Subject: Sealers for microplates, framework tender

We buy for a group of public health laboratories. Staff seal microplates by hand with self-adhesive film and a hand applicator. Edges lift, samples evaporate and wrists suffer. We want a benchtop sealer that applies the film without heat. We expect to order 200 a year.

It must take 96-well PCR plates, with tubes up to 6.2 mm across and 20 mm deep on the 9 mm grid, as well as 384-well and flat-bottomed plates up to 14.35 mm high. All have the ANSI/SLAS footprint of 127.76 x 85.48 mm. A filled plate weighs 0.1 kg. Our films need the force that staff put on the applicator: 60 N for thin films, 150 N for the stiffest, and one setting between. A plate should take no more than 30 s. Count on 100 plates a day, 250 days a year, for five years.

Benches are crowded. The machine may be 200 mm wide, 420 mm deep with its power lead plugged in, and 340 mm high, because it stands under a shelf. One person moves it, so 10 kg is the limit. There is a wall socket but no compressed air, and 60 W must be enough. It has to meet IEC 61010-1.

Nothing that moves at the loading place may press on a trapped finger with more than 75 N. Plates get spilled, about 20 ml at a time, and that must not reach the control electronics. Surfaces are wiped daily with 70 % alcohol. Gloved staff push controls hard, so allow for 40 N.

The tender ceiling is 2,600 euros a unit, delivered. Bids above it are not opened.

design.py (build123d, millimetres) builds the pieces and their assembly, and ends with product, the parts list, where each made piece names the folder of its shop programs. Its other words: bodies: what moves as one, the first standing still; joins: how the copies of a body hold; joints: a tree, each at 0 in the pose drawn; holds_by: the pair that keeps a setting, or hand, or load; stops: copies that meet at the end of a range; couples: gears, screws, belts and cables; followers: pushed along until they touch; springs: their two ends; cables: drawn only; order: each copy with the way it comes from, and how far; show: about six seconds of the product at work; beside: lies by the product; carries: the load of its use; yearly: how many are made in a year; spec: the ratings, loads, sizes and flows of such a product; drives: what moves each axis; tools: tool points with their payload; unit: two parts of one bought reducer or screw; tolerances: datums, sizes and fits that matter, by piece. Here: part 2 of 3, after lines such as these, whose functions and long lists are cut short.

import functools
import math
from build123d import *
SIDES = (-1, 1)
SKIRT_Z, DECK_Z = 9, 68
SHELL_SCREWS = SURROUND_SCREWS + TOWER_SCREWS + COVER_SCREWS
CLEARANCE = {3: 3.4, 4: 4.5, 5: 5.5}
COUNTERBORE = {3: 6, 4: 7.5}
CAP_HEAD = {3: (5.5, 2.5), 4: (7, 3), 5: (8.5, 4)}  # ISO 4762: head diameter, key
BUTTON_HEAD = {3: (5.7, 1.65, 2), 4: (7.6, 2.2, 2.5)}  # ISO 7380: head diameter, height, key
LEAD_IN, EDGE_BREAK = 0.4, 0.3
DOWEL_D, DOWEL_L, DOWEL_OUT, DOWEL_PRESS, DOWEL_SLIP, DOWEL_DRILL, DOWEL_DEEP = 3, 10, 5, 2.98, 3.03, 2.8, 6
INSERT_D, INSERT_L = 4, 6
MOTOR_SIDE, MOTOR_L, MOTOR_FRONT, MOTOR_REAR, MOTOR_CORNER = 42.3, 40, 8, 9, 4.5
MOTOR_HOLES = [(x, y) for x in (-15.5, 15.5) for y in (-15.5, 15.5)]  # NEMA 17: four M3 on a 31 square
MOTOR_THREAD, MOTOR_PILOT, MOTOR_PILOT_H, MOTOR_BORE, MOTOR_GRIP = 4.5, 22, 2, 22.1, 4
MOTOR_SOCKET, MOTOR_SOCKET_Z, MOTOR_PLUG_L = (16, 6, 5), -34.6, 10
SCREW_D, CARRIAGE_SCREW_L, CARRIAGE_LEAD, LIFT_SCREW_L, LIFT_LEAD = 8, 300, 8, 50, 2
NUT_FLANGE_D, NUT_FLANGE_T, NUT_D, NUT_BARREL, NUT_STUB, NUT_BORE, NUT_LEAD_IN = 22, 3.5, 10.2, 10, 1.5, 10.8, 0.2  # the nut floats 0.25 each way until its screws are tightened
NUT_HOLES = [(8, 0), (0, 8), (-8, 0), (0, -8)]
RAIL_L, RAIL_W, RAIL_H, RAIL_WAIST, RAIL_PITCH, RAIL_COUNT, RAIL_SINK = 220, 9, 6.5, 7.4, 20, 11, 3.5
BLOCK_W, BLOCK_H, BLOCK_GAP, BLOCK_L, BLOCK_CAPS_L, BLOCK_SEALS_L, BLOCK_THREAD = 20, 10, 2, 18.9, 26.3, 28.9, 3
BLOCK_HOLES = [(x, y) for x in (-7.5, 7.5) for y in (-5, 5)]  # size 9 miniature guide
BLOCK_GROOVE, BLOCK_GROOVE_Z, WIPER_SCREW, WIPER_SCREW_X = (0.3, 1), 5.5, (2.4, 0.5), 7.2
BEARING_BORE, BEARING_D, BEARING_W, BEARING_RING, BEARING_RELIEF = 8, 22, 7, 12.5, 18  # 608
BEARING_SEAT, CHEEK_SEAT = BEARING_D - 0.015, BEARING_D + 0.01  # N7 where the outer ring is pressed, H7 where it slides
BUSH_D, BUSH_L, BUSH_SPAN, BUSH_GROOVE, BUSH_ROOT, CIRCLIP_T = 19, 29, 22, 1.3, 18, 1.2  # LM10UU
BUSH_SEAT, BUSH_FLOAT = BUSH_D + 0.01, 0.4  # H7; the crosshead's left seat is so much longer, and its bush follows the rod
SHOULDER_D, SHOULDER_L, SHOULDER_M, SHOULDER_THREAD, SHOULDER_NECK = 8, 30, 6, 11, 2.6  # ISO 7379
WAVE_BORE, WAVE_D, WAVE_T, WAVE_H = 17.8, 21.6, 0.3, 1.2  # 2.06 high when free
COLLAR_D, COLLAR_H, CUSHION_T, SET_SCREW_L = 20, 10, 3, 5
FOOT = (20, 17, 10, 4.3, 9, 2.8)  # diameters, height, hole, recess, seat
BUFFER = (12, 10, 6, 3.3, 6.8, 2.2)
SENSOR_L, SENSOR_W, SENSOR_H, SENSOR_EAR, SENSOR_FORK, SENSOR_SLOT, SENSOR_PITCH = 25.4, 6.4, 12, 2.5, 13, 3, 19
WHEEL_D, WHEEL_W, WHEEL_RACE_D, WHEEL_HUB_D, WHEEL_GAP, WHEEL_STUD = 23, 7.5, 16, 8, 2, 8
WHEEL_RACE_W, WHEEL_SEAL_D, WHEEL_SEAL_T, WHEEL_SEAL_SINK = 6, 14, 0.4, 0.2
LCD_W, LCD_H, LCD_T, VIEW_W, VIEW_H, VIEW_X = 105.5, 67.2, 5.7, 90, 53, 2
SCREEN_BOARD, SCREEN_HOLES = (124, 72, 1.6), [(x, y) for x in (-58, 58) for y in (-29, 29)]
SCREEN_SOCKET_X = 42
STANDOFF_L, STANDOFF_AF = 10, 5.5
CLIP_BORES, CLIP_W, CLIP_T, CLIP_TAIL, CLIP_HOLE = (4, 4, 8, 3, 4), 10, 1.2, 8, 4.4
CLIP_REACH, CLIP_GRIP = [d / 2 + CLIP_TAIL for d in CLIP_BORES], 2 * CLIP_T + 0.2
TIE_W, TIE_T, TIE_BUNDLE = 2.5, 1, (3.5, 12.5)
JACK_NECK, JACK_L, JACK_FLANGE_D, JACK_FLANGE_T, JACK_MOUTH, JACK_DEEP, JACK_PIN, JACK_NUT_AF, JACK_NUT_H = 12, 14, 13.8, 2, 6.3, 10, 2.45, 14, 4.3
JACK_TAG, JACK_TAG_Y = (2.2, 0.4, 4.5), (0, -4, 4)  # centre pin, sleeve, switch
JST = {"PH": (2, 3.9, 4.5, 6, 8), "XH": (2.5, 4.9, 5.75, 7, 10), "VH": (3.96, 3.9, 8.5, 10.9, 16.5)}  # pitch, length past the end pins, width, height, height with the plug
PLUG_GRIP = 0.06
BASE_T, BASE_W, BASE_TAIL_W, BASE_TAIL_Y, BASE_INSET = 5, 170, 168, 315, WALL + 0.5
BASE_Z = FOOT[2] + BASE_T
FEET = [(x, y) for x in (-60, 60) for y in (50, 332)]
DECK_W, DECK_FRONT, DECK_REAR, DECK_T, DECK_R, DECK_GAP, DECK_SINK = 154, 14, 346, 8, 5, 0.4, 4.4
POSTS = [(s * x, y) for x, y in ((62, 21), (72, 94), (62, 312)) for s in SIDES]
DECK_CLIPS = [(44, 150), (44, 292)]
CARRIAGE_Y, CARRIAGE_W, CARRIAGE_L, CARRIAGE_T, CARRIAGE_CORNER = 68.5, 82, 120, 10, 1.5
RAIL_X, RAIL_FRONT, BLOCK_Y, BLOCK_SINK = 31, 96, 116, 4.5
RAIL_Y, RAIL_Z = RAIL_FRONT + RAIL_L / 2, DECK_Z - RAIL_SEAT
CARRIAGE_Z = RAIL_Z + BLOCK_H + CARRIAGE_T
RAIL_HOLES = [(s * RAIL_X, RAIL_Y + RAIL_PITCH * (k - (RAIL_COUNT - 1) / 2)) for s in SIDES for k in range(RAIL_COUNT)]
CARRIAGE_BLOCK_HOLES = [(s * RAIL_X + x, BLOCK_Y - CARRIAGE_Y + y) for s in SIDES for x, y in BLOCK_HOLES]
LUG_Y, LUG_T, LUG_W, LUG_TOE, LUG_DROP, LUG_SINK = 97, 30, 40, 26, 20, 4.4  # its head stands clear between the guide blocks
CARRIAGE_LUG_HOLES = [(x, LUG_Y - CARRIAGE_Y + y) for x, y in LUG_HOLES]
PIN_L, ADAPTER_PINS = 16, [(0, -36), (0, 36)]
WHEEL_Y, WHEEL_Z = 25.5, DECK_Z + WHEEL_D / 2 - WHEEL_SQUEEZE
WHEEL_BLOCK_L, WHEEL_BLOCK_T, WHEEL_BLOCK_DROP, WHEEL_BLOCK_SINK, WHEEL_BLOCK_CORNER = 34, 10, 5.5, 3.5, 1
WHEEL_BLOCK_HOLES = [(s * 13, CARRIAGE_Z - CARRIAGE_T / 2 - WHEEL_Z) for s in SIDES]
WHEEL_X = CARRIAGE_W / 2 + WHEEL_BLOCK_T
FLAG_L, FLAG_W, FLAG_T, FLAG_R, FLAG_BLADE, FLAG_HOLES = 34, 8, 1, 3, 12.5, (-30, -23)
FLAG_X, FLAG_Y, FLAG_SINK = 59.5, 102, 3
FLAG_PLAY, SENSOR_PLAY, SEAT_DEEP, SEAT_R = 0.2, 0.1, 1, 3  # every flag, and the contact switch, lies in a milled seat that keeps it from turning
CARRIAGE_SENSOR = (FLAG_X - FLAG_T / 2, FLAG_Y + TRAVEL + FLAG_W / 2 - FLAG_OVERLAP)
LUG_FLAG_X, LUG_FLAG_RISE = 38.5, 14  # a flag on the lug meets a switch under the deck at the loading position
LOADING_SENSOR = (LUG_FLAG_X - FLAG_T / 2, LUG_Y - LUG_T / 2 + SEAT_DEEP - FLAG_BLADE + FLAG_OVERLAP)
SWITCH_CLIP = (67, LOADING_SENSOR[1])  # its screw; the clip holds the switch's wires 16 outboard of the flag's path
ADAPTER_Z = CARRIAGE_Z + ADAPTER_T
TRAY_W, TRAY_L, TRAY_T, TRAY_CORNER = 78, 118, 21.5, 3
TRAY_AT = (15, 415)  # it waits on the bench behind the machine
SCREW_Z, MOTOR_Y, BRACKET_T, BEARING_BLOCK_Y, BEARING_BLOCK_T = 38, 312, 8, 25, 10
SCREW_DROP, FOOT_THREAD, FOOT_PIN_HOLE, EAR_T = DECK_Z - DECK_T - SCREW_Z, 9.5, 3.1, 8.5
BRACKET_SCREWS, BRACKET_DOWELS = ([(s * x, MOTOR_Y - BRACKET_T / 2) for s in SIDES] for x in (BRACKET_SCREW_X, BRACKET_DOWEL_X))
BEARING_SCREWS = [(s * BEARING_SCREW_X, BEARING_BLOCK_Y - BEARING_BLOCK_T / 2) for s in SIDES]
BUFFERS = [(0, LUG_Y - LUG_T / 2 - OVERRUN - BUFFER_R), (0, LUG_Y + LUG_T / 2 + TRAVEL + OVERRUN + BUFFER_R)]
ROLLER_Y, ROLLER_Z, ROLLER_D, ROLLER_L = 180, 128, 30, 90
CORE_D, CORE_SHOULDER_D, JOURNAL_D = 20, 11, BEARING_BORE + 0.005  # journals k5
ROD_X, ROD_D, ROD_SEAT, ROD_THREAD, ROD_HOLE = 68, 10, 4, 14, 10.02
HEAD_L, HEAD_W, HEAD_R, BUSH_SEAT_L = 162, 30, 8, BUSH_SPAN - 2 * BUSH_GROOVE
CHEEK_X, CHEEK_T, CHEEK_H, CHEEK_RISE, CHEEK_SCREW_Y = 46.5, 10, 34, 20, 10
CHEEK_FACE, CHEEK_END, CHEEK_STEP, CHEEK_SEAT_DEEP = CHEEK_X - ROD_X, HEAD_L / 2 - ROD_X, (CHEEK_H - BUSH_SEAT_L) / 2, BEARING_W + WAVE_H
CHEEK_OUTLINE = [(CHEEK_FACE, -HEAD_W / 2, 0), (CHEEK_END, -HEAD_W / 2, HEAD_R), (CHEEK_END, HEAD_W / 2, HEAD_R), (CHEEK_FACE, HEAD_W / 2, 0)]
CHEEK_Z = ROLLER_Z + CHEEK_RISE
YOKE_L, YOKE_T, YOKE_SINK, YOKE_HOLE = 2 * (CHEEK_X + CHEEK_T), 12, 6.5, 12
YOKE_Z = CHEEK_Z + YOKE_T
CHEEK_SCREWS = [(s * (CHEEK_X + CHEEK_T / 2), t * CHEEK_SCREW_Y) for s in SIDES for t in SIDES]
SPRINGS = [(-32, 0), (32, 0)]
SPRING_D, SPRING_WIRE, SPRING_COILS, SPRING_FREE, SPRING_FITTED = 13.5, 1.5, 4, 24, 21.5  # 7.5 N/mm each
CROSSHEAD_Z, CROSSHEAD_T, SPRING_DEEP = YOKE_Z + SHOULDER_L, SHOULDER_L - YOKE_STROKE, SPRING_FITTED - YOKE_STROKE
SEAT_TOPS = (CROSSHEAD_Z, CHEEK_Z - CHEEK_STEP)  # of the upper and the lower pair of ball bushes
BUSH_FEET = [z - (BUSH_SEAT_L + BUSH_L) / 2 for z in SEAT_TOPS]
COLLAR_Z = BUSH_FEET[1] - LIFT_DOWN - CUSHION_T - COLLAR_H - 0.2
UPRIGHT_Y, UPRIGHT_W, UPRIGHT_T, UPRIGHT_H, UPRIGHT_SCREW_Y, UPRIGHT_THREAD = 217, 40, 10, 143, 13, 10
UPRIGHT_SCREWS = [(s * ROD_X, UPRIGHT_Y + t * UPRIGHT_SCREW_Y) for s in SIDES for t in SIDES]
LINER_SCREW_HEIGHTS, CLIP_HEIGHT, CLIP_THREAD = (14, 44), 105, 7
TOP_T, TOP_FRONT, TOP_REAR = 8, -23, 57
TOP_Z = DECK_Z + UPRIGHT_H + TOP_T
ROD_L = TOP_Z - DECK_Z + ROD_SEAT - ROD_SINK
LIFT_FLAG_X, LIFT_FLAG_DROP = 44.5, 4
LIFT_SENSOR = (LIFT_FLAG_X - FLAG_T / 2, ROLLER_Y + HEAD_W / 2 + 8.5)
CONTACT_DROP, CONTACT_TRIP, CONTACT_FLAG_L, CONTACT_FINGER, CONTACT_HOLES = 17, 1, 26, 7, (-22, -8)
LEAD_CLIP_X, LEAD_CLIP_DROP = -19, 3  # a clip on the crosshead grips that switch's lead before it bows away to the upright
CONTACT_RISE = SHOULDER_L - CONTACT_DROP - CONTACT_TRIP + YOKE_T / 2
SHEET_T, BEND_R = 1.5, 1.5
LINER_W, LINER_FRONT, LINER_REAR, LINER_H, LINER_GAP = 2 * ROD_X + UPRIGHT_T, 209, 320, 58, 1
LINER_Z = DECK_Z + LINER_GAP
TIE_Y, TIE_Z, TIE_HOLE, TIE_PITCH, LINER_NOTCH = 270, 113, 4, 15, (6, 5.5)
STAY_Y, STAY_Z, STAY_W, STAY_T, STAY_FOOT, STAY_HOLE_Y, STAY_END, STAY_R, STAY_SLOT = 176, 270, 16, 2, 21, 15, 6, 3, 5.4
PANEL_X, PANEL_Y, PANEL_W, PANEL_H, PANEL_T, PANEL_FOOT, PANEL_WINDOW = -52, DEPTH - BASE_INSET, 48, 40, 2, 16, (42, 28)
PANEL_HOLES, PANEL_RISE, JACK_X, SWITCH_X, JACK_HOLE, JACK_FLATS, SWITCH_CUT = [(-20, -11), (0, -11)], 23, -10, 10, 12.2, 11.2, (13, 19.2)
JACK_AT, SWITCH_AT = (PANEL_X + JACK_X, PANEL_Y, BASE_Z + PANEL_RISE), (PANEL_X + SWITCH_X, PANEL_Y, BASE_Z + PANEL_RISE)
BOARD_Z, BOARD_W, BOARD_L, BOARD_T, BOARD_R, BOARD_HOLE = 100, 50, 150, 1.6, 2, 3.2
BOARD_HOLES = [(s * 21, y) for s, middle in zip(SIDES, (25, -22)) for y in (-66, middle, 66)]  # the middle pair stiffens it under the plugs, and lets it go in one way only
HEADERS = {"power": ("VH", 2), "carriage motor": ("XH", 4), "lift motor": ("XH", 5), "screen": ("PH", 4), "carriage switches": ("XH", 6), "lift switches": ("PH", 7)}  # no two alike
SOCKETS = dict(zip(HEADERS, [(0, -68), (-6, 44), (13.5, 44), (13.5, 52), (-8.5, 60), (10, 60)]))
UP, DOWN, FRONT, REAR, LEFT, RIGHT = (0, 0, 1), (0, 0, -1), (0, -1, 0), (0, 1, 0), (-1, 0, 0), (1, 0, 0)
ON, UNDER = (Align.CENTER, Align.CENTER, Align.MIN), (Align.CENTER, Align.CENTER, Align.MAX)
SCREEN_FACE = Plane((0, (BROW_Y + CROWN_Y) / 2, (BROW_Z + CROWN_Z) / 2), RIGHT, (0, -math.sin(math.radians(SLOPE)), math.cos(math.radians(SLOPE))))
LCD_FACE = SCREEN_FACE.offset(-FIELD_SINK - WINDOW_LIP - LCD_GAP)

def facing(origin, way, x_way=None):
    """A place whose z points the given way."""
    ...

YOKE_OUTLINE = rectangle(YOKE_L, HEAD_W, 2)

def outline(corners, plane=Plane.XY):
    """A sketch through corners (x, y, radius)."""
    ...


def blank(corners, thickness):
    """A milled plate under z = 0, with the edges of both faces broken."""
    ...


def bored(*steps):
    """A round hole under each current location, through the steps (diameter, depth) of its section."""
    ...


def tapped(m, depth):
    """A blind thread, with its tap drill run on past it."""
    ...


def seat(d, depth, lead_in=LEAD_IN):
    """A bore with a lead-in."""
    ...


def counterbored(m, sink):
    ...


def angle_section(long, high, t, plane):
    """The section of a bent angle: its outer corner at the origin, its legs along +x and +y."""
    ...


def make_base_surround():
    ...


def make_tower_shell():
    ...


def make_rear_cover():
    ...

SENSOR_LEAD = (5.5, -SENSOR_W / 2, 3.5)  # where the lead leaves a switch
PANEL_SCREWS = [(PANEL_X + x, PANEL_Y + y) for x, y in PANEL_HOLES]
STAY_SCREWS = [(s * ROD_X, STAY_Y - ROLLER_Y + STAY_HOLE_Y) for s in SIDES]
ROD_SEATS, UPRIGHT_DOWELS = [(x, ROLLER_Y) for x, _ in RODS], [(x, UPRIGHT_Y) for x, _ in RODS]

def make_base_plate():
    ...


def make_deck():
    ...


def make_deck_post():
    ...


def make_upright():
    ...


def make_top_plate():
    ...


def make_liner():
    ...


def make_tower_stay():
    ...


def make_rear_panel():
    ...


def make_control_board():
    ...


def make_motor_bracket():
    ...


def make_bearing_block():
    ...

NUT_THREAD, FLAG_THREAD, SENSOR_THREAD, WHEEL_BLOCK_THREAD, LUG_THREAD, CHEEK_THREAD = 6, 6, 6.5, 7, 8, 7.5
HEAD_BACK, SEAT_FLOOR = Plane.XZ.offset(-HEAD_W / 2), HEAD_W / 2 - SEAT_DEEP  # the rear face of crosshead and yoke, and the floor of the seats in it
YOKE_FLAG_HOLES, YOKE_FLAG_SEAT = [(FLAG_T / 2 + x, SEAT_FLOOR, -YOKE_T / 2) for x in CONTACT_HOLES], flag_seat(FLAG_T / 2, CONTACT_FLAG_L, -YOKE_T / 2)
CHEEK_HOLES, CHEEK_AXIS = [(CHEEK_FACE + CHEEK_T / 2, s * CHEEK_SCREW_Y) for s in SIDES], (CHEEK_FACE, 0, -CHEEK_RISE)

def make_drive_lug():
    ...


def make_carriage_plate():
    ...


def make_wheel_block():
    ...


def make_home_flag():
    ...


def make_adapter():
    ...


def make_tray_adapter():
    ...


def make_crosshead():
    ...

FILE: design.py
def make_yoke():
    with BuildPart() as yoke:
        add(blank(YOKE_OUTLINE, YOKE_T))
        Hole(YOKE_HOLE / 2)  # the lift screw's end passes here
        with Locations(*SPRINGS):
            Hole(SHOULDER_M / 2)
        with Locations(*CHEEK_SCREWS):
            counterbored(4, YOKE_SINK)
        extrude(outline(YOKE_FLAG_SEAT, HEAD_BACK), SEAT_DEEP, dir=FRONT, mode=Mode.SUBTRACT)
        with Locations(*[facing(at, REAR) for at in YOKE_FLAG_HOLES]):
            tapped(3, FLAG_THREAD)
    return yoke.part


def make_contact_flag():
    with BuildPart() as flag:
        extrude(angle_section(CONTACT_FLAG_L, FLAG_BLADE, FLAG_T, Plane((0, 0, FLAG_T), LEFT, FRONT)), FLAG_W / 2, both=True)
        fillet(flag.edges().filter_by(Axis.Z).group_by(Axis.X)[0], FLAG_R)
        with Locations((0, 0, FLAG_T - FLAG_BLADE)):  # the finger that reaches up into the switch
            Box(FLAG_T, CONTACT_RISE, CONTACT_FINGER, align=(Align.MAX, Align.MIN, Align.MIN))
        with Locations(*[(x, 0) for x in CONTACT_HOLES]):
            Hole(CLEARANCE[3] / 2)
    return flag.part


def make_roller_cheek():
    with BuildPart() as cheek:
        add(blank(CHEEK_OUTLINE, CHEEK_H))
        with Locations(*[(CHEEK_FACE + CHEEK_T, 0, z) for z in (0, -CHEEK_H)]):  # the end fits between the bush's circlips
            Box(HEAD_W, 2 * HEAD_W, 2 * CHEEK_STEP, align=(Align.MIN, Align.CENTER, Align.CENTER), mode=Mode.SUBTRACT)
        with Locations((0, 0, -CHEEK_STEP)):
            seat(BUSH_SEAT, BUSH_SEAT_L, EDGE_BREAK)
        with Locations(facing(CHEEK_AXIS, LEFT)):  # takes a wave washer and the bearing
            seat(CHEEK_SEAT, CHEEK_SEAT_DEEP)
        with Locations(*CHEEK_HOLES):
            tapped(4, CHEEK_THREAD)
    return cheek.part


CORE_SHOULDER_Z, CORE_END_Z = CHEEK_X, CHEEK_X + BEARING_W
RELIEF_W, RELIEF_D, CENTRE_D = 1.3, 7.5, 3
CENTRE_DEEP = CENTRE_D / 2 / math.tan(math.radians(30))


def make_roller_core():
    with BuildPart() as core:
        Cylinder(JOURNAL_D / 2, 2 * CORE_END_Z)
        chamfer(core.edges().filter_by(GeomType.CIRCLE), LEAD_IN)
        with Locations(*[(0, 0, s * (CORE_SHOULDER_Z + RELIEF_W / 2)) for s in SIDES]):  # reliefs for the grinding wheel
            add(ring(RELIEF_D, CORE_D, RELIEF_W, -RELIEF_W / 2), mode=Mode.SUBTRACT)
        Cylinder(CORE_SHOULDER_D / 2, 2 * CORE_SHOULDER_Z)
        Cylinder(CORE_D / 2, ROLLER_L)
        with Locations(*[facing((0, 0, s * CORE_END_Z), (0, 0, s)) for s in SIDES]):  # 60 degree centres
            bored((CENTRE_D, 0), (0, CENTRE_DEEP))
    return core.part


def make_roller_cover():
    with BuildPart() as cover:
        Cylinder(ROLLER_D / 2, ROLLER_L)
        Hole(CORE_D / 2)
    return cover.part


def make_pressure_spring():
    return ring(SPRING_D - 2 * SPRING_WIRE, SPRING_D, SPRING_FITTED)


# ---- Bought parts


def ring(bore, outside, high, low=0, edge=0):
    with BuildPart() as part:
        with Locations((0, 0, low)):
            Cylinder(outside / 2, high, align=ON)
        if edge:
            chamfer(part.edges().filter_by(GeomType.CIRCLE), edge)
        if bore:
            with Locations((0, 0, low)):
                Cylinder(bore / 2, high, align=ON, mode=Mode.SUBTRACT)
    return part.part


def key_socket(z, key, depth):
    extrude(Plane.XY.offset(z) * Face(Wire.make_polygon([Vector(key / math.sqrt(3), 0).rotate(Axis.Z, 60 * k) for k in range(6)])), depth, dir=DOWN, mode=Mode.SUBTRACT)


@functools.cache
def make_cap_screw(m, length):
    head, key = CAP_HEAD[m]
    with BuildPart() as screw:
        Cylinder(head / 2, m, align=ON)
        chamfer(screw.edges().group_by(Axis.Z)[-1], m / 10)
        Cylinder(m / 2, length, align=UNDER)
        chamfer(screw.edges().group_by(Axis.Z)[0], m / 10)
        key_socket(m, key, 0.55 * m)
    return screw.part


@functools.cache
def make_button_screw(m, length):
    head, high, key = BUTTON_HEAD[m]
    with BuildPart() as screw:
        with BuildSketch(Plane.XZ):
            with BuildLine():
                Polyline((0.65 * key, high), (0, high), (0, -length), (0.4 * m, -length), (m / 2, m / 10 - length), (m / 2, 0), (head / 2, 0), (head / 2, 0.15 * high))
                RadiusArc((0.65 * key, high), (head / 2, 0.15 * high), 0.6 * head)
            make_face()
        revolve(axis=Axis.Z)
        key_socket(high, key, 0.6 * high)
    return screw.part


def make_plastics_screw():
    with BuildPart() as screw:
        revolve(outline([(0, -6.5, 0), (0.2, -6.5, 0), (1.1, -4.75, 0), (1.1, 0, 0), (2.1, 0, 0), (2.1, 1.05, 0), (1.4, 1.83, 0), (0, 1.83, 0)], Plane.XZ), Axis.Z)
        with Locations(*[Location((0, 0, 1.83), (0, 0, turn)) for turn in (0, 90)]):  # cross recess
            Box(2.2, 0.5, 1, align=UNDER, mode=Mode.SUBTRACT)
    return screw.part


def make_set_screw():
    with BuildPart() as screw:
        Cylinder(4 / 2, SET_SCREW_L, align=UNDER)
        chamfer(screw.edges().group_by(Axis.Z)[0], 0.5)
        key_socket(0, 2, 2)
    return screw.part


def make_shoulder_screw():
    with BuildPart() as screw:
        add(ring(0, 13, 5.5, SHOULDER_L))
        chamfer(screw.edges().group_by(Axis.Z)[-1], 0.5)
        key_socket(SHOULDER_L + 5.5, 4, 3.3)
        Cylinder(SHOULDER_D / 2, SHOULDER_L, align=ON)
        Cylinder(4.6 / 2, SHOULDER_NECK, align=UNDER)
        add(ring(0, SHOULDER_M, SHOULDER_THREAD - SHOULDER_NECK, -SHOULDER_THREAD, 0.6))
    return screw.part


def make_rubber_foot(top, bottom, high, hole, recess, floor):
    with BuildPart() as foot:
        Cone(bottom / 2, top / 2, high, align=UNDER)
        fillet(foot.edges().group_by(Axis.Z)[0], 0.08 * high + 0.3)
        with Locations(facing((0, 0, -high), DOWN)):
            CounterBoreHole(hole / 2, recess / 2, high - floor)
    return foot.part


def motor_section(low, high):
    with BuildPart() as section:
        with Locations((0, 0, low)):
            Box(MOTOR_SIDE, MOTOR_SIDE, high - low, align=ON)
        chamfer(section.edges().filter_by(Axis.Z), MOTOR_CORNER)
    return section.part


def make_motor_caps():
    with BuildPart() as caps:
        add([motor_section(-MOTOR_FRONT, 0), motor_section(-MOTOR_L, MOTOR_REAR - MOTOR_L)])
        Cylinder(MOTOR_PILOT / 2, MOTOR_PILOT_H, align=ON)
        with Locations((0, 0, MOTOR_PILOT_H)):
            Hole(SCREW_D / 2 + 0.1, MOTOR_PILOT_H + MOTOR_FRONT - 1)
        with Locations(*MOTOR_HOLES):
            Hole(3 / 2, MOTOR_THREAD)
        with Locations(*[(x, y, -MOTOR_L) for x, y in MOTOR_HOLES]):  # the case screws' heads lie in these
            Cylinder(2.8, 1.2, align=ON, mode=Mode.SUBTRACT)
        with Locations((0, (MOTOR_SOCKET[1] - MOTOR_SIDE) / 2, MOTOR_SOCKET_Z)):
            Box(*MOTOR_SOCKET, mode=Mode.SUBTRACT)
    return caps.part


def make_motor_plug():
    with BuildPart() as plug:
        with Locations((0, MOTOR_SOCKET[1] - MOTOR_SIDE / 2, MOTOR_SOCKET_Z)):
            Box(MOTOR_SOCKET[0] + PLUG_GRIP, MOTOR_PLUG_L, MOTOR_SOCKET[2], align=(Align.CENTER, Align.MAX, Align.CENTER))
    return plug.part


def make_lead_screw(length):
    return ring(0, SCREW_D, length + MOTOR_FRONT - 1.2, 1.2 - MOTOR_FRONT, 0.8)


def make_lead_nut():
    with BuildPart() as nut:
        Cylinder(NUT_FLANGE_D / 2, NUT_FLANGE_T, align=ON)
        with Locations(*NUT_HOLES):
            Hole(3.5 / 2)
        add(ring(0, NUT_D, NUT_BARREL + NUT_FLANGE_T + NUT_STUB, -NUT_BARREL))
        Hole(SCREW_D / 2 + 0.05)
    return nut.part


def rail_bar(length, play):
    """The rail's section, grown by the play, drawn along y."""
    w, n, h = RAIL_W / 2 + play, RAIL_WAIST / 2 + play, RAIL_H
    right = [(w, -play), (w, 0.45 * h), (n, 0.58 * h), (n, 0.68 * h), (w, 0.8 * h), (w, 0.95 * h + play), (w - 0.05 * h, h + play)]
    return extrude(outline([(x, z, 0) for x, z in right] + [(-x, z, 0) for x, z in right[::-1]], Plane.XZ), length / 2, both=True, mode=Mode.PRIVATE)


def make_guide_rail():
    with BuildPart() as rail:
        add(rail_bar(RAIL_L, 0))
        with Locations((0, 0, RAIL_H)), GridLocations(0, RAIL_PITCH, 1, RAIL_COUNT):
            CounterBoreHole(3.5 / 2, COUNTERBORE[3] / 2, RAIL_SINK)
    return rail.part


def make_guide_block(inner=0, outer=BLOCK_L, shrink=0):
    """The steel block; with an inner length, the pair of ball return caps or of wipers at its ends."""
    with BuildPart() as block:
        with Locations((0, 0, BLOCK_GAP)):
            Box(BLOCK_W - shrink, outer, BLOCK_H - BLOCK_GAP - shrink, align=ON)
        chamfer(block.edges().filter_by(Axis.Y).group_by(Axis.Z)[-1], 0.3)
        add(rail_bar(outer, 0.15), mode=Mode.SUBTRACT)
        if inner:
            Box(2 * BLOCK_W, inner, 3 * BLOCK_H, mode=Mode.SUBTRACT)
        else:
            with Locations(*[(x, y, BLOCK_H) for x, y in BLOCK_HOLES]):
                Hole(3 / 2, BLOCK_THREAD)
            with Locations(*[(s * BLOCK_W / 2, 0, BLOCK_GROOVE_Z) for s in SIDES]):  # the relief under each side's reference edge
                Box(2 * BLOCK_GROOVE[0], outer, BLOCK_GROOVE[1], mode=Mode.SUBTRACT)
        if outer == BLOCK_SEALS_L:
            with Locations(*[facing((s * WIPER_SCREW_X, t * outer / 2, BLOCK_GROOVE_Z), (0, t, 0)) for s in SIDES for t in SIDES]):  # the wipers' sunk screws
                Cylinder(WIPER_SCREW[0] / 2, WIPER_SCREW[1], align=UNDER, mode=Mode.SUBTRACT)
    return block.part


def make_wheel_stud():
    with BuildPart() as stud:
        Cylinder(WHEEL_HUB_D / 2, WHEEL_GAP + WHEEL_W, align=ON)
        chamfer(stud.edges().group_by(Axis.Z)[-1], 0.6)
        Cylinder(5 / 2, WHEEL_STUD, align=UNDER)
        key_socket(WHEEL_GAP + WHEEL_W, 3, 3)
    return stud.part


def wheel_sides(sink, deep):
    """A ring between hub and outer race on each side of a wheel's bearing."""
    return [ring(WHEEL_HUB_D + 0.1, WHEEL_SEAL_D, deep, WHEEL_GAP + (WHEEL_W - deep + s * (WHEEL_RACE_W - deep - 2 * sink)) / 2) for s in SIDES]


def make_wheel_race():
    with BuildPart() as race:
        add(ring(WHEEL_HUB_D + 0.1, WHEEL_RACE_D, WHEEL_RACE_W, WHEEL_GAP + (WHEEL_W - WHEEL_RACE_W) / 2))
        add(wheel_sides(0, WHEEL_SEAL_SINK + WHEEL_SEAL_T), mode=Mode.SUBTRACT)
    return race.part


def make_wheel_seals():
    with BuildPart() as seals:
        add(wheel_sides(WHEEL_SEAL_SINK, WHEEL_SEAL_T))
    return seals.part


def make_wheel_tyre():
    with BuildPart() as tyre:
        add(ring(0, WHEEL_D, WHEEL_W, WHEEL_GAP))
        fillet(tyre.edges().filter_by(GeomType.CIRCLE), 1.2)
        Hole(WHEEL_RACE_D / 2)
    return tyre.part

def make_lift_rod():
    with BuildPart() as rod:
        add(ring(0, ROD_D, ROD_L, edge=0.5))
        Cylinder(5 / 2, ROD_THREAD, align=ON, mode=Mode.SUBTRACT)
    return rod.part


def make_ball_bush():
    with BuildPart() as bush:
        add(ring(ROD_D + 0.04, BUSH_D, BUSH_L, edge=0.4))
        for low in ((BUSH_L - BUSH_SPAN) / 2, (BUSH_L + BUSH_SPAN) / 2 - BUSH_GROOVE):
            add(ring(BUSH_ROOT, 2 * BUSH_D, BUSH_GROOVE, low), mode=Mode.SUBTRACT)
    return bush.part


def make_circlip():
    inner, lug, band, gap = BUSH_ROOT / 2, 3.9, 2.5, 3.6
    with BuildPart() as clip:
        with BuildSketch():
            with Locations((0, 0.2 * band)):
                Circle(inner + 0.8 * band)
            with Locations((0, -inner)):
                Rectangle(gap + 2 * lug, inner)
            Circle(inner + lug, mode=Mode.INTERSECT)
            Circle(inner, mode=Mode.SUBTRACT)
            Rectangle(gap, 2 * inner, align=(Align.CENTER, Align.MAX), mode=Mode.SUBTRACT)
            with Locations(*[(s * (gap + lug) / 2, -inner - 1.3) for s in SIDES]):
                Circle(1, mode=Mode.SUBTRACT)
        extrude(amount=CIRCLIP_T)
    return clip.part


def make_wave_washer():
    rise, turns = (WAVE_H - WAVE_T) / 2, [math.radians(a) for a in range(0, 360, 10)]
    rims = [Edge.make_spline([(d / 2 * math.cos(a), d / 2 * math.sin(a), rise * (1 + math.cos(3 * a))) for a in turns], periodic=True) for d in (WAVE_BORE, WAVE_D)]
    with BuildPart() as washer:
        extrude(Face.make_surface_from_curves(*rims), WAVE_T, dir=UP)
    return washer.part


def make_stop_collar():
    with BuildPart() as collar:
        add(ring(ROD_D + 0.02, COLLAR_D, COLLAR_H, edge=0.5))
        with Locations(facing((0, 0, COLLAR_H / 2), FRONT)):
            Cylinder(4 / 2, COLLAR_D, align=ON, mode=Mode.SUBTRACT)
    return collar.part


def make_home_switch():
    with BuildPart() as switch:
        with BuildSketch():
            SlotOverall(SENSOR_L, SENSOR_W)
            with GridLocations(SENSOR_PITCH, 0, 2, 1):
                Circle(CLEARANCE[3] / 2, mode=Mode.SUBTRACT)
        extrude(amount=SENSOR_EAR)
        Box(SENSOR_FORK, SENSOR_W, SENSOR_H, align=ON)
        with Locations((0, 0, SENSOR_EAR)):
            Box(SENSOR_SLOT, SENSOR_W, SENSOR_H, align=ON, mode=Mode.SUBTRACT)
    return switch.part


def make_screen_bezel():
    with BuildPart() as bezel:
        Box(LCD_W, LCD_H, LCD_T, align=UNDER)
        add(make_screen_glass(), mode=Mode.SUBTRACT)
    return bezel.part


def make_screen_glass():
    with BuildPart() as glass:
        with Locations((VIEW_X, 0)):
            Box(VIEW_W, VIEW_H, 2, align=UNDER)
    return glass.part


def make_screen_board():
    with BuildPart() as board:
        with Locations((0, 0, -LCD_T)):
            Box(*SCREEN_BOARD, align=UNDER)
        fillet(board.edges().filter_by(Axis.Z), 3)
        with Locations(*SCREEN_HOLES):
            Hole(2.9 / 2)
        with Locations((-38, 0, -LCD_T - SCREEN_BOARD[2]), (0, -14, -LCD_T - SCREEN_BOARD[2])):  # its controller and memory
            Box(14, 14, 1.5, align=UNDER)
        with Locations(facing((SCREEN_SOCKET_X, 0, -LCD_T - SCREEN_BOARD[2]), DOWN, RIGHT)):
            add(make_socket(*HEADERS["screen"]))
    return board.part


def make_plug(series, ways, grip=PLUG_GRIP):
    pitch, ends, wide, _, high = JST[series]
    with BuildPart() as plug:
        with Locations((0, 0, 2)):
            Box(pitch * (ways - 1) + ends - 1.7 + grip, wide - 1.7, high - 2, align=ON)
            with Locations((0, 0.85 - wide / 2)):  # the key
                Box(1.5, 1.7, high - 2, align=ON)
    return plug.part


def make_socket(series, ways):
    pitch, ends, wide, high, _ = JST[series]
    with BuildPart() as socket:
        Box(pitch * (ways - 1) + ends, wide, high, align=ON)
        add(make_plug(series, ways, 0), mode=Mode.SUBTRACT)
    return socket.part


def make_standoff():
    with BuildPart() as standoff:
        add(ring(0, 1.18 * STANDOFF_AF, STANDOFF_L, edge=0.08 * STANDOFF_AF))
        with BuildSketch():
            RegularPolygon(STANDOFF_AF / 2, 6, major_radius=False, rotation=30)
        extrude(amount=STANDOFF_L, mode=Mode.INTERSECT)
        Hole(3 / 2)
    return standoff.part


def make_cable_clip(bore, hole=CLIP_HOLE):
    axis, reach = bore / 2 + CLIP_T, bore / 2 + CLIP_TAIL
    r, bend, upper = (bore + CLIP_T) / 2, 1 + CLIP_T / 2, CLIP_GRIP - CLIP_T / 2
    fall = math.asin((axis - upper - bend) / (r + bend))
    knee, end = (r + bend) * math.cos(fall), reach + CLIP_W / 2
    with BuildPart() as clip:
        with BuildLine(Plane.XZ) as path:
            Line((end, CLIP_T / 2), (0, CLIP_T / 2))
            CenterArc((0, axis), r, -90, -270 - math.degrees(fall))
            CenterArc((knee, upper + bend), bend, 180 - math.degrees(fall), 90 + math.degrees(fall))
            Line((knee, upper), (end, upper))
        with BuildSketch(Plane((end, 0, CLIP_T / 2), REAR, LEFT)):
            Rectangle(CLIP_W, CLIP_T)
        sweep(path=path.line)
        with Locations((reach, 0)):
            Hole(hole / 2)
    return clip.part


def make_cable_tie():
    """Drawn round four leads and the liner, whose inner face is x = 0."""
    deep, wide = TIE_BUNDLE
    with BuildPart() as tie:
        with BuildSketch():
            with Locations(((SHEET_T - deep) / 2, 0)):
                RectangleRounded(deep + SHEET_T + 2 * TIE_T, wide + 2 * TIE_T, TIE_T)
                Rectangle(deep + SHEET_T, wide, mode=Mode.SUBTRACT)
        extrude(amount=TIE_W / 2, both=True)
        with Locations((SHEET_T, 0)):  # the ratchet head
            Box(3.6, 4.5, 4.5, align=(Align.MIN, Align.CENTER, Align.CENTER))
    return tie.part


def make_power_socket():
    with BuildPart() as socket:
        Cylinder(JACK_NECK / 2, JACK_L, align=UNDER)
        Box(JACK_NECK, JACK_NECK - 1, 2 * JACK_L, mode=Mode.INTERSECT)
        Cylinder(JACK_FLANGE_D / 2, JACK_FLANGE_T, align=ON)
        chamfer(socket.edges().group_by(Axis.Z)[-1], 0.5)
        with Locations((0, 0, JACK_FLANGE_T)):
            Hole(JACK_MOUTH / 2, JACK_DEEP)  # for a 5.5 x 2.5 barrel plug, IEC 60130-10
    return socket.part


def make_socket_contacts():
    wide, _, long = JACK_TAG
    with BuildPart() as contacts:
        with Locations((0, 0, JACK_FLANGE_T - JACK_DEEP)):
            Cylinder(JACK_PIN / 2, JACK_DEEP - 1, align=ON)
        fillet(contacts.edges().group_by(Axis.Z)[-1], 0.3 * JACK_PIN)
        with Locations(*[(0, y, -JACK_L) for y in JACK_TAG_Y]):  # solder tags, each with an eye
            Box(*JACK_TAG, align=UNDER)
        with Locations(facing((0, 0, -JACK_L - 0.65 * long), REAR)):
            Cylinder(0.28 * wide, JACK_NECK, mode=Mode.SUBTRACT)
    return contacts.part


def make_socket_nut():
    with BuildPart() as nut:
        with BuildSketch(Plane.XY.offset(-PANEL_T)):
            RegularPolygon(JACK_NUT_AF / 2, 6, major_radius=False, rotation=30)
            Circle(JACK_NECK / 2 + 0.02, mode=Mode.SUBTRACT)
        extrude(amount=-JACK_NUT_H)
    return nut.part


def make_power_plug():
    with BuildPart() as plug:
        add(ring(JACK_PIN - 0.03, 5.5, JACK_DEEP - 0.5, JACK_FLANGE_T + 0.5 - JACK_DEEP))
        add(ring(0, 9.5, 9, JACK_FLANGE_T, 0.8))
        with Locations(facing((0, 0, 7.8), RIGHT)):  # the cord's sleeve
            Cylinder(2.7, 20, align=ON)
    return plug.part


def make_switch_housing():
    high, long = SWITCH_CUT
    with BuildPart() as housing:
        Box(21, 15, 2, align=ON)
        fillet(housing.edges().filter_by(Axis.Z), 1)
        Box(long - 0.3, high - 0.3, 12.5, align=UNDER)
        with BuildSketch(Plane.XZ):  # snap wedges
            Polygon((long / 2 - 0.2, 0.7 - PANEL_T), (long / 2 + 0.55, -1.4 - PANEL_T), (long / 2 - 0.2, -8), align=None)
            mirror(about=Plane.YZ)
        extrude(amount=2.9, both=True)
        with Locations((0, 0, -4.6)):
            Box(long - 2.3, high - 1.7, 10, align=ON, mode=Mode.SUBTRACT)
        with Locations(facing((0, 0, 1), REAR)):
            Cylinder(0.65, high - 0.8, mode=Mode.SUBTRACT)
        with Locations((0, 0, -12.5), (7, 0, -12.5)):  # tabs
            Box(0.8, 4.8, 7.5, align=UNDER)
    return housing.part


def make_switch_rocker():
    high, long = SWITCH_CUT
    r = long / 2 - 1.3
    with BuildPart() as rocker:
        with BuildSketch(Plane.XZ):
            Circle(r)
            Polygon((0, 1.3), (-r, 2.8), (-r, -2), (r, -2), (r, 2.8), align=None, mode=Mode.INTERSECT)
        extrude(amount=high / 2 - 1, both=True)
        with Locations(facing((0, 0, 0), REAR)):
            Cylinder(0.6, high - 0.9)
    return rocker.part


# ---- Where the pieces stand

CARRIAGE = Location((0, CARRIAGE_Y, CARRIAGE_Z))
CARRIAGE_MOTOR = facing((0, MOTOR_Y, SCREW_Z), FRONT, UP)
MOTOR_BRACKET = facing((0, MOTOR_Y, SCREW_Z), REAR, LEFT)
FRONT_BEARING = facing((0, BEARING_BLOCK_Y, SCREW_Z), REAR, LEFT)
LUG = facing((0, LUG_Y - LUG_T / 2, SCREW_Z), FRONT, RIGHT)
WHEELS = [facing((s * WHEEL_X, WHEEL_Y, WHEEL_Z), (s, 0, 0), (0, s, 0)) for s in SIDES]
BLOCKS = [Location((s * RAIL_X, BLOCK_Y, RAIL_Z)) for s in SIDES]
HEAD_REAR, HEAD_SEATS = ROLLER_Y + HEAD_W / 2, ROLLER_Y + SEAT_FLOOR
FLAGS = [Location((FLAG_X, FLAG_Y, CARRIAGE_Z - FLAG_SINK)), facing((LIFT_FLAG_X, HEAD_SEATS + FLAG_T, CROSSHEAD_Z - LIFT_FLAG_DROP), FRONT, RIGHT), facing((LUG_FLAG_X, LUG_Y - LUG_T / 2 + SEAT_DEEP - FLAG_T, SCREW_Z + LUG_FLAG_RISE), REAR, RIGHT)]
CONTACT_FLAG = facing((FLAG_T / 2, HEAD_SEATS + FLAG_T, YOKE_Z - YOKE_T / 2), FRONT, RIGHT)
# The switches: carriage home, lift home, contact, loading position
SENSORS = [facing((*CARRIAGE_SENSOR, DECK_Z), UP, LEFT), facing((*LIFT_SENSOR, TOP_Z - TOP_T), DOWN, RIGHT), facing((0, HEAD_SEATS, CROSSHEAD_Z - CONTACT_DROP), REAR, RIGHT), facing((*LOADING_SENSOR, DECK_Z - DECK_T), DOWN, LEFT)]
UPRIGHTS = [facing((s * (ROD_X + UPRIGHT_T / 2), UPRIGHT_Y, DECK_Z), (s, 0, 0), (0, s, 0)) for s in SIDES]
TOP, CROSSHEAD, YOKE = (Location((0, ROLLER_Y, z)) for z in (TOP_Z, CROSSHEAD_Z, YOKE_Z))
LIFT_MOTOR = facing((0, ROLLER_Y, TOP_Z), DOWN, RIGHT)
ROLLER = facing((0, ROLLER_Y, ROLLER_Z), RIGHT)
CHEEKS = [facing((s * ROD_X, ROLLER_Y, CHEEK_Z), UP, (s, 0, 0)) for s in SIDES]
CHEEK_SEATS = [cheek * facing(CHEEK_AXIS, LEFT) for cheek in CHEEKS]
BEARINGS = [place * Pos(Z=-BEARING_W) for place in (FRONT_BEARING, *CHEEK_SEATS)]
CLIPS = [facing((x + CLIP_REACH[0], y, DECK_Z - DECK_T), DOWN, LEFT) for x, y in DECK_CLIPS] + [
    facing((ROD_X - CLIP_REACH[2], UPRIGHT_Y + UPRIGHT_W / 2, DECK_Z + CLIP_HEIGHT), REAR, RIGHT),
    facing((LEAD_CLIP_X, HEAD_REAR, CROSSHEAD_Z - LEAD_CLIP_DROP), REAR, DOWN),
    facing((SWITCH_CLIP[0] - CLIP_REACH[4], SWITCH_CLIP[1], DECK_Z - DECK_T), DOWN, RIGHT)]
CLIP_SCREWS = [place * Pos(reach, 0, CLIP_GRIP) for place, reach in zip(CLIPS, CLIP_REACH)]
JACK, SWITCH = facing(JACK_AT, REAR, LEFT), facing(SWITCH_AT, REAR, UP)
SCREEN = LCD_FACE.location
SCREEN_SOCKET = SCREEN * facing((SCREEN_SOCKET_X, 0, -LCD_T - SCREEN_BOARD[2]), DOWN, RIGHT)
BOARD = facing((0, LINER_REAR + SHEET_T + STANDOFF_L, BOARD_Z), REAR, UP)
SOCKET = {name: BOARD * Pos(x, y, BOARD_T) for name, (x, y) in SOCKETS.items()}


def over(places, z, way=UP, on=Location()):
    """Places (x, y) at the height z of a piece, each with its own z the given way."""
    return [on * facing((x, y, z), way) for x, y in places]


if __name__ == "__main__":
    m3x8, m3x12, m4x8, m4x12, m5x16 = (make_cap_screw(*size) for size in ((3, 8), (3, 12), (4, 8), (4, 12), (5, 16)))
    button3x6, button3x10, button4x8, button4x12 = (make_button_screw(*size) for size in ((3, 6), (3, 10), (4, 8), (4, 12)))
    dowel, pin = ring(0, DOWEL_D, DOWEL_L, edge=0.3), ring(0, DOWEL_D, PIN_L, edge=0.3)
    insert, plastics_screw = ring(3, INSERT_D, INSERT_L, -INSERT_L), make_plastics_screw()
    inner_ring, outer_ring = ring(BEARING_BORE, BEARING_RING, BEARING_W), ring(BEARING_RING + 0.1, BEARING_D, BEARING_W, edge=0.3)
    foot, buffer, cushion = make_rubber_foot(*FOOT), make_rubber_foot(*BUFFER), ring(ROD_D - 0.2, BUSH_D, CUSHION_T)
    post, upright, wheel_block, cheek, flag, spring = make_deck_post(), make_upright(), make_wheel_block(), make_roller_cheek(), make_home_flag(), make_pressure_spring()
    caps, stator, motor_plug, nut = make_motor_caps(), motor_section(MOTOR_REAR - MOTOR_L, -MOTOR_FRONT), make_motor_plug(), make_lead_nut()
    rail, block, block_caps, wipers = make_guide_rail(), make_guide_block(), make_guide_block(BLOCK_L, BLOCK_CAPS_L, 0.3), make_guide_block(BLOCK_CAPS_L, BLOCK_SEALS_L, 0.5)
    stud, race, seals, tyre = make_wheel_stud(), make_wheel_race(), make_wheel_seals(), make_wheel_tyre()
    rod, ball_bush, circlip, wave_washer, shoulder_screw = make_lift_rod(), make_ball_bush(), make_circlip(), make_wave_washer(), make_shoulder_screw()
    collar, set_screw, home_switch, standoff, wire_clip = make_stop_collar(), make_set_screw(), make_home_switch(), make_standoff(), make_cable_clip(CLIP_BORES[0])
    socket, plug = ({name: make(*size) for name, size in HEADERS.items()} for make in (make_socket, make_plug))
    stay, stay_tops = make_tower_stay(), [facing((s * ROD_X, STAY_Y, STAY_Z), REAR) for s in SIDES]
    flag_screws = [on * facing((x, 0, z), way) for on, holes, z, way in ((FLAGS[0], FLAG_HOLES, FLAG_T, UP), *[(on, FLAG_HOLES, 0, DOWN) for on in FLAGS[1:]], (CONTACT_FLAG, CONTACT_HOLES, 0, DOWN)) for x in holes]
    assembly = Compound(children=[
        Location() * make_base_surround(),  # Base surround-1
        Location() * make_tower_shell(),  # Tower shell-1
        Location() * make_rear_cover(),  # Rear cover-1
        *[place * insert for place in over(SHELL_SCREWS, BASE_Z, DOWN) + stay_tops],  # Shell insert
        *[place * button3x10 for place in over(SHELL_SCREWS, BASE_Z - BASE_T, DOWN)],  # Shell screw
        SCREEN * make_screen_bezel(),  # Screen bezel-1
        SCREEN * make_screen_glass(),  # Screen glass-1
        SCREEN * make_screen_board(),  # Screen electronics-1
        *[place * plastics_screw for place in over(SCREEN_HOLES, -LCD_T - SCREEN_BOARD[2], DOWN, SCREEN)],  # Screen screw
        Location((0, 0, BASE_Z)) * make_base_plate(),  # Base plate-1
        *[place * foot for place in over(FEET, BASE_Z - BASE_T)],  # Foot
        *[place * m4x8 for place in over(FEET, BASE_Z - BASE_T - FOOT[-1], DOWN)],  # Foot screw
        *[place * post for place in over(POSTS, BASE_Z)],  # Deck post
        *[place * button4x12 for place in over(POSTS, BASE_Z - BASE_T, DOWN)],  # Post screw
        Location((0, 0, DECK_Z)) * make_deck(),  # Deck-1
        *[place * m4x12 for place in over(POSTS, DECK_Z - DECK_SINK)],  # Deck screw
        *[Location((s * RAIL_X, RAIL_Y, RAIL_Z)) * rail for s in SIDES],  # Guide rail
        *[place * m3x8 for place in over(RAIL_HOLES, RAIL_Z + RAIL_H - RAIL_SINK)],  # Rail screw
        *[place * block for place in BLOCKS],  # Guide block
        *[place * block_caps for place in BLOCKS],  # Guide end caps
        *[place * wipers for place in BLOCKS],  # Guide wipers
        CARRIAGE_MOTOR * caps,  # Carriage motor caps-1
        CARRIAGE_MOTOR * stator,  # Carriage motor stator-1
        CARRIAGE_MOTOR * make_lead_screw(CARRIAGE_SCREW_L),  # Carriage lead screw-1
        LUG * nut,  # Carriage lead nut-1
        MOTOR_BRACKET * make_motor_bracket(),  # Motor bracket-1
        FRONT_BEARING * make_bearing_block(),  # Bearing block-1
        *[place * outer_ring for place in BEARINGS],  # Bearing outer ring
        *[place * inner_ring for place in BEARINGS],  # Bearing inner ring
        *[place * dowel for place in over(BRACKET_DOWELS, DECK_Z - DECK_T - DOWEL_OUT) + over(UPRIGHT_DOWELS, DECK_Z + DOWEL_OUT, DOWN)],  # Dowel
        *[place * m4x12 for place in over(BRACKET_SCREWS, DECK_Z - DECK_SINK)],  # Bracket screw
        *[place * m3x12 for place in over(BEARING_SCREWS, DECK_Z - DECK_T - EAR_T, DOWN)],  # Bearing block screw
        *[place * buffer for place in over(BUFFERS, BASE_Z, DOWN)],  # End buffer
        *[place * button3x6 for place in over(BUFFERS, BASE_Z + BUFFER[-1])],  # Buffer screw
        LUG * make_drive_lug(),  # Drive lug-1
        CARRIAGE * make_carriage_plate(),  # Carriage plate-1
        *[place * m3x8 for place in over(CARRIAGE_BLOCK_HOLES, -BLOCK_SINK, UP, CARRIAGE)],  # Block screw
        *[place * m4x12 for place in over(CARRIAGE_LUG_HOLES, -LUG_SINK, UP, CARRIAGE)],  # Lug screw
        *[place * pin for place in over(ADAPTER_PINS, -CARRIAGE_T, UP, CARRIAGE)],  # Adapter pin
        Location((0, CARRIAGE_Y, ADAPTER_Z)) * make_adapter(),  # Adapter-1
        facing((*TRAY_AT, TRAY_T), UP, REAR) * make_tray_adapter(),  # Tray adapter-1
        *[place * wheel_block for place in WHEELS],  # Wheel block
        *[place * m3x12 for wheel in WHEELS for place in over(WHEEL_BLOCK_HOLES, -WHEEL_BLOCK_SINK, UP, wheel)],  # Wheel block screw
        *[place * stud for place in WHEELS],  # Wheel stud
        *[place * race for place in WHEELS],  # Wheel race
        *[place * seals for place in WHEELS],  # Wheel seals
        *[place * tyre for place in WHEELS],  # Wheel tyre
        *[place * flag for place in FLAGS],  # Home flag
        CONTACT_FLAG * make_contact_flag(),  # Contact flag-1
        *[place * button3x6 for place in flag_screws],  # Flag screw
        *[place * home_switch for place in SENSORS],  # Home switch
        *[on * Pos(s * SENSOR_PITCH / 2, 0, SENSOR_EAR) * m3x8 for on in SENSORS[:3] for s in SIDES],  # Home switch screw
        *[SENSORS[3] * Pos(s * SENSOR_PITCH / 2, 0, SENSOR_EAR) * button3x6 for s in SIDES],  # Loading switch screw
        *[place * upright for place in UPRIGHTS],  # Upright
        *[place * m5x16 for place in over(UPRIGHT_SCREWS, DECK_Z - DECK_T, DOWN) + over(UPRIGHT_SCREWS, TOP_Z)],  # Upright screw
        *[place * rod for place in over(ROD_SEATS, DECK_Z - ROD_SEAT)],  # Lift rod
        *[place * m5x16 for place in over(ROD_SEATS, DECK_Z - DECK_T, DOWN)],  # Rod screw
        *[Location((x, y, COLLAR_Z)) * collar for x, y in ROD_SEATS],  # Stop collar
        *[facing((x, y - ROD_D / 2 - SET_SCREW_L, COLLAR_Z + COLLAR_H / 2), FRONT) * set_screw for x, y in ROD_SEATS],  # Collar set screw
        *[place * cushion for z in (COLLAR_Z + COLLAR_H, TOP_Z - TOP_T - CUSHION_T) for place in over(ROD_SEATS, z)],  # Lift buffer
        TOP * make_top_plate(),  # Top plate-1
        LIFT_MOTOR * caps,  # Lift motor caps-1
        LIFT_MOTOR * stator,  # Lift motor stator-1
        LIFT_MOTOR * make_lead_screw(LIFT_SCREW_L),  # Lift lead screw-1
        CROSSHEAD * nut,  # Lift lead nut-1
        *[place * m3x8 for on in (CARRIAGE_MOTOR, LIFT_MOTOR) for place in over(MOTOR_HOLES, MOTOR_GRIP, UP, on)],  # Motor screw
        *[place * m3x8 for on in (LUG, CROSSHEAD) for place in over(NUT_HOLES, NUT_FLANGE_T, UP, on)],  # Nut screw
        *[place * motor_plug for place in (CARRIAGE_MOTOR, LIFT_MOTOR)],  # Motor plug
        CROSSHEAD * make_crosshead(),  # Crosshead-1
        *[place * ball_bush for z in BUSH_FEET for place in over(ROD_SEATS, z)],  # Ball bush
        *[Location((x, y, z)) * circlip for top in SEAT_TOPS for z in (top + 0.05, top - BUSH_SEAT_L - CIRCLIP_T - 0.05) for x, y in ROD_SEATS],  # Circlip
        *[place * shoulder_screw for place in over(SPRINGS, 0, UP, YOKE)],  # Shoulder screw
        *[place * spring for place in over(SPRINGS, 0, UP, YOKE)],  # Pressure spring
        YOKE * make_yoke(),  # Yoke-1
        *[place * cheek for place in CHEEKS],  # Roller cheek
        *[place * Pos(Z=-CHEEK_SEAT_DEEP) * wave_washer for place in CHEEK_SEATS],  # Wave washer
        *[place * m4x12 for place in over(CHEEK_SCREWS, -YOKE_SINK, UP, YOKE)],  # Cheek screw
        ROLLER * make_roller_core(),  # Roller core-1
        ROLLER * make_roller_cover(),  # Roller cover-1
        Location((0, LINER_REAR, LINER_Z)) * make_liner(),  # Liner-1
        *[on * Pos(0, z, SHEET_T) * button4x8 for on in UPRIGHTS for z in LINER_SCREW_HEIGHTS],  # Liner screw
        *[Location((s * ROD_X, STAY_Y, TOP_Z)) * stay for s in SIDES],  # Tower stay
        *[place * button3x6 for place in over(STAY_SCREWS, STAY_T, UP, TOP) + [top * Pos(Z=STAY_T) for top in stay_tops]],  # Stay screw
        *[place * wire_clip for place in CLIPS[:2]],  # Wire clip
        CLIPS[2] * make_cable_clip(CLIP_BORES[2]),  # Cable clip-1
        CLIPS[3] * make_cable_clip(CLIP_BORES[3]),  # Lead clip-1
        *[place * button4x8 for place in CLIP_SCREWS[:4]],  # Clip screw
        CLIPS[4] * make_cable_clip(CLIP_BORES[4], CLEARANCE[3]),  # Switch clip-1
        CLIP_SCREWS[4] * button3x6,  # Switch clip screw-1
        facing((LINER_W / 2, TIE_Y, TIE_Z), REAR, RIGHT) * make_cable_tie(),  # Cable tie-1
        *[place * standoff for place in over(BOARD_HOLES, -STANDOFF_L, UP, BOARD)],  # Standoff
        *[place * button3x6 for place in over(BOARD_HOLES, -STANDOFF_L - SHEET_T, DOWN, BOARD)],  # Standoff screw
        BOARD * make_control_board(),  # Control board-1
        *[place * button3x6 for place in over(BOARD_HOLES, BOARD_T, UP, BOARD)],  # Board screw
        SOCKET["power"] * socket["power"],  # Supply header-1
        SOCKET["power"] * plug["power"],  # Supply plug-1
        SOCKET["carriage motor"] * socket["carriage motor"],  # Four way header-1
        SOCKET["carriage motor"] * plug["carriage motor"],  # Four way plug-1
        SOCKET["lift motor"] * socket["lift motor"],  # Five way header-1
        SOCKET["lift motor"] * plug["lift motor"],  # Five way plug-1
        SOCKET["screen"] * socket["screen"],  # Screen header-1
        *[place * plug["screen"] for place in (SOCKET["screen"], SCREEN_SOCKET)],  # Screen plug
        SOCKET["carriage switches"] * socket["carriage switches"],  # Six way header-1
        SOCKET["carriage switches"] * plug["carriage switches"],  # Six way plug-1
        SOCKET["lift switches"] * socket["lift switches"],  # Seven way header-1
        SOCKET["lift switches"] * plug["lift switches"],  # Seven way plug-1
        Location((PANEL_X, PANEL_Y, BASE_Z)) * make_rear_panel(),  # Rear panel-1
        *[place * button3x6 for place in over(PANEL_SCREWS, BASE_Z + PANEL_T)],  # Panel screw
        JACK * make_power_socket(),  # Power socket-1
        JACK * make_socket_contacts(),  # Socket contacts-1
        JACK * make_socket_nut(),  # Socket nut-1
        JACK * make_power_plug(),  # Power plug-1
        SWITCH * make_switch_housing(),  # Power switch-1
        SWITCH * Location((0, 0, 1), (0, 10, 0)) * make_switch_rocker(),  # Switch rocker-1
    ])


# ---- Product


def copies(name, *numbers):
    return [f"{name}-{k}" for k in numbers]


def several(name, count, first=1):
    return copies(name, *range(first, first + count))


def made(name, material, finish, **more):
    return {name: {"folder": name.lower().replace(" ", "_"), "material": material, "finish": finish, **more}}


def standard(size, *names):
    return {name: {"bought": size} for name in names}


def screws(size, *names):
    return {name: {"bought": size, "finish": "stainless steel"} for name in names}


def unit(bought, material, finish, grams, **more):
    return {"bought": bought, "material": material, "finish": finish, "grams": grams, **more}


def thread(male, d, pitch, start, end):
    return {"male": male, "d": d, "pitch": pitch, "from": start, "to": end}


def put(names, way=None, travel=20, **more):
    return {"put": [names] if isinstance(names, str) else names, **({"from": way, "travel": travel} if way else {}), **more}


def drawing(datums, *features):
    return {"general": "ISO 2768-mK", **({"datums": datums} if datums else {}), "features": list(features)}


def fit(at, d, **more):
    """A bore that is drawn at the middle of its band."""
    return {"at": at, "d": d, "size": "JS7", "ra": 0.8, **more}


def seat_walls(corners):
    """The lower and the upper wall of a seat in the rear face of crosshead or yoke."""
    return [{"at": ((corners[0][0] + corners[1][0]) / 2, SEAT_FLOOR + SEAT_DEEP / 2, z), "place": 0.04} for _, z, _ in corners[1:3]]


def spot(place, *at):
    return tuple((place * Pos(*at)).position)

def bends(body, d, corners):
    """The points of a lead along straight runs on one body, with each corner rounded to 3.5 diameters."""
    points = [Vector(c) for c in corners]
    ways = [(b - a).normalized() for a, b in zip(points, points[1:])]
    through = [(points[0], ways[0])]
    for corner, before, after in zip(points[1:], ways, ways[1:]):
        reach = 3.5 * d * math.tan(math.radians(before.get_angle(after)) / 2)
        through += [(corner - before * reach, before), (corner + after * reach, after)]
    through.append((points[-1], ways[-1]))
    return [[body, [round(v, 2) for v in at], [round(v, 3) for v in way]] for at, way in through]


def cable(d, finish, *corners, riding=()):
    """A lead on the frame; one that starts on the crosshead hangs in a free bow between the two."""
    return {"d": d, "finish": finish, "through": (bends("crosshead", d, riding) if riding else []) + bends("frame", d, corners)}


def beside(point, x=0, y=0, z=0):
    return (point[0] + x, point[1] + y, point[2] + z)


def plugged(name, out, pin=0):
    """A lead's last corner, so far out from its plug, and its end, so many pitches from the plug's middle."""
    pitch, *_, high = JST[HEADERS[name][0]]
    return [spot(SOCKET[name], pin * pitch, 0, high + z) for z in (out, 0)]


def past_deck(start, x, z, pin):
    """The way of a supply wire from its terminal: round to the back at the given place, and up behind the deck into its plug."""
    turn, end = plugged("power", 7.3, pin)
    ahead = start[1] - 9
    return [start, beside(start, y=-9), (x, ahead, z), (x, DECK_REAR + 5, z), (x, turn[1], DECK_Z + 4), turn, end]


def under_deck(k, from_x, x, z):
    """The way of a wire of the loading switch: outboard in a short turn ahead of the flag's travel, straight back through three clips, and up behind the deck into its plug."""
    start, (first, second, last) = spot(SENSORS[3], from_x, *SENSOR_LEAD[1:]), (beside(CLIP_AXES[n], x, 0, z) for n in (4, 0, 1))
    turn, end = plugged("carriage switches", 6.6 + 2 * k, k - 2.5)
    ahead, low = first[1] - 19 + 3 * k, first[2] - 6 + 1.5 * k
    return [start, (start[0], ahead, low), (first[0], ahead, low), beside(first, y=-6), beside(first, y=8), beside(second, y=-8), beside(last, y=32),
            (turn[0] + 2 * x, DECK_REAR - 8, last[2]), (turn[0] + 2 * x, turn[1], last[2]), turn, end]


def down_upright(name, pin, x, y, lane, top):
    """The way of a lead down behind the right upright, through its clip and the tie on the liner, and over the liner's back wall to its plug."""
    clip, tie, (turn, end) = beside(CLIP_AXES[2], x, y), (LINER_W / 2 - TIE_BUNDLE[0] / 2, TIE_Y, TIE_Z + lane), plugged(name, 12.5 - max(pin, 0), pin)
    crest = (turn[0] - 2 * min(pin, 0), LINER_REAR - 4, LINER_Z + LINER_H + 14)
    return [(*clip[:2], top), beside(clip, z=2 * x - 15), beside(tie, y=1.8 * lane - 22), beside(tie, y=14 - lane), crest, (crest[0], turn[1], crest[2]), turn, end]


ALLOY, BRIGHT, WHITE = "aluminium 6061-T6", "aluminium", "#ece9e4 paint"
# These motors are sold as linear actuators: their own bearings take the thrust that they are rated for.
CARRIAGE_DRIVE = "lead screw stepper motor 17 x 40, Tr8 x 8, 300 long, 0.42 N m, 1.7 A, 90 N thrust"
LIFT_DRIVE = "lead screw stepper motor 17 x 40, Tr8 x 2, 50 long, 0.42 N m, 1.7 A, 200 N thrust"  # ordered with its screw cut to this length
GUIDE = "profile rail and carriage miniature 9, standard, 220 long, 1.86 kN"
WHEEL = "polyurethane ball-bearing roller 23 x 7.5 on an M5 stud"
TOUCH_SCREEN = "4.3 inch serial touch screen module 480 x 272, 5 V 1.2 W"
INLET = "DC barrel socket, panel 5.5 x 2.5, M12, 24 V 5 A"
ROCKER = "snap-in rocker switch KCD1, on-off, 6 A, for a 19.2 x 13 opening"
MOTOR_THREADS = [thread(False, 3, 0.5, (x, y, 0), (x, y, -MOTOR_THREAD)) for x, y in MOTOR_HOLES]
NUT_THREADS = [thread(False, SCREW_D, 2, (0, 0, -NUT_BARREL), (0, 0, NUT_FLANGE_T + NUT_STUB))]
BLOCK_UNITS = [[f"{name}-{k}" for name in ("Guide block", "Guide end caps", "Guide wipers")] for k in (1, 2)]
SCREEN_PARTS = ["Screen bezel-1", "Screen glass-1", "Screen electronics-1"]
CONNECTORS = dict(zip(("Supply", "Four way", "Five way", "Screen", "Six way", "Seven way"), HEADERS.values()))
JST_RATINGS = {"PH": (2, 0.08), "XH": (3, 0.12), "VH": (10, 0.5)}  # amperes, grams a pin
BOARD_HEADERS, BOARD_PLUGS = ([f"{name} {part}-1" for name in CONNECTORS] for part in ("header", "plug"))
BEHIND_SCREEN = tuple(-SCREEN_FACE.z_dir)
CLIP_AXES = [spot(place, 0, 0, bore / 2 + CLIP_T) for place, bore in zip(CLIPS, CLIP_BORES)]
MOTOR_LEADS = [spot(place, 0, MOTOR_SOCKET[1] - MOTOR_SIDE / 2 - MOTOR_PLUG_L, MOTOR_SOCKET_Z) for place in (CARRIAGE_MOTOR, LIFT_MOTOR)]
JACK_TAGS, SWITCH_TABS = [spot(JACK, 0, y, -JACK_L - JACK_TAG[2]) for y in JACK_TAG_Y[:2]], [spot(SWITCH, x, 0, -20) for x in (0, 7)]
CORD = spot(JACK, 20, 0, 7.8)
HOME_LEADS = [spot(on, *SENSOR_LEAD) for on in SENSORS]
SCREEN_LEAD = [spot(SCREEN_SOCKET, 0, 0, JST["PH"][-1] + z) for z in (0, 18)]
MOTOR_WAY, HOME_WAY = plugged("carriage motor", 12.5), plugged("carriage switches", 13, 1.5)
CONTACT_WAY = down_upright("lift switches", 2, -1.4, -1.9, -2.25, CROSSHEAD_Z + 2)
CONTACT_START = [HOME_LEADS[2], (HOME_LEADS[2][0], *CLIP_AXES[3][1:]), beside(CLIP_AXES[3], x=-17), beside(CLIP_AXES[3], x=-17, y=11)]

product = {
    "name": "Benchtop microplate roller sealer",
    "yearly": 200,
    "pieces": {
        **made("Base surround", "ABS", WHITE),
        **made("Tower shell", "ABS", WHITE),
        **made("Rear cover", "ABS", WHITE),
        **made("Base plate", "mild steel S235", "zinc steel"),
        **made("Deck", ALLOY, "#a9a9a4 anodised aluminium"),
        **made("Deck post", "free-cutting steel 11SMnPb30", "zinc steel"),
        **{name: entry for piece in ("Upright", "Top plate", "Motor bracket", "Bearing block", "Drive lug", "Carriage plate", "Wheel block", "Adapter", "Tray adapter", "Crosshead", "Yoke", "Roller cheek") for name, entry in made(piece, ALLOY, BRIGHT).items()},
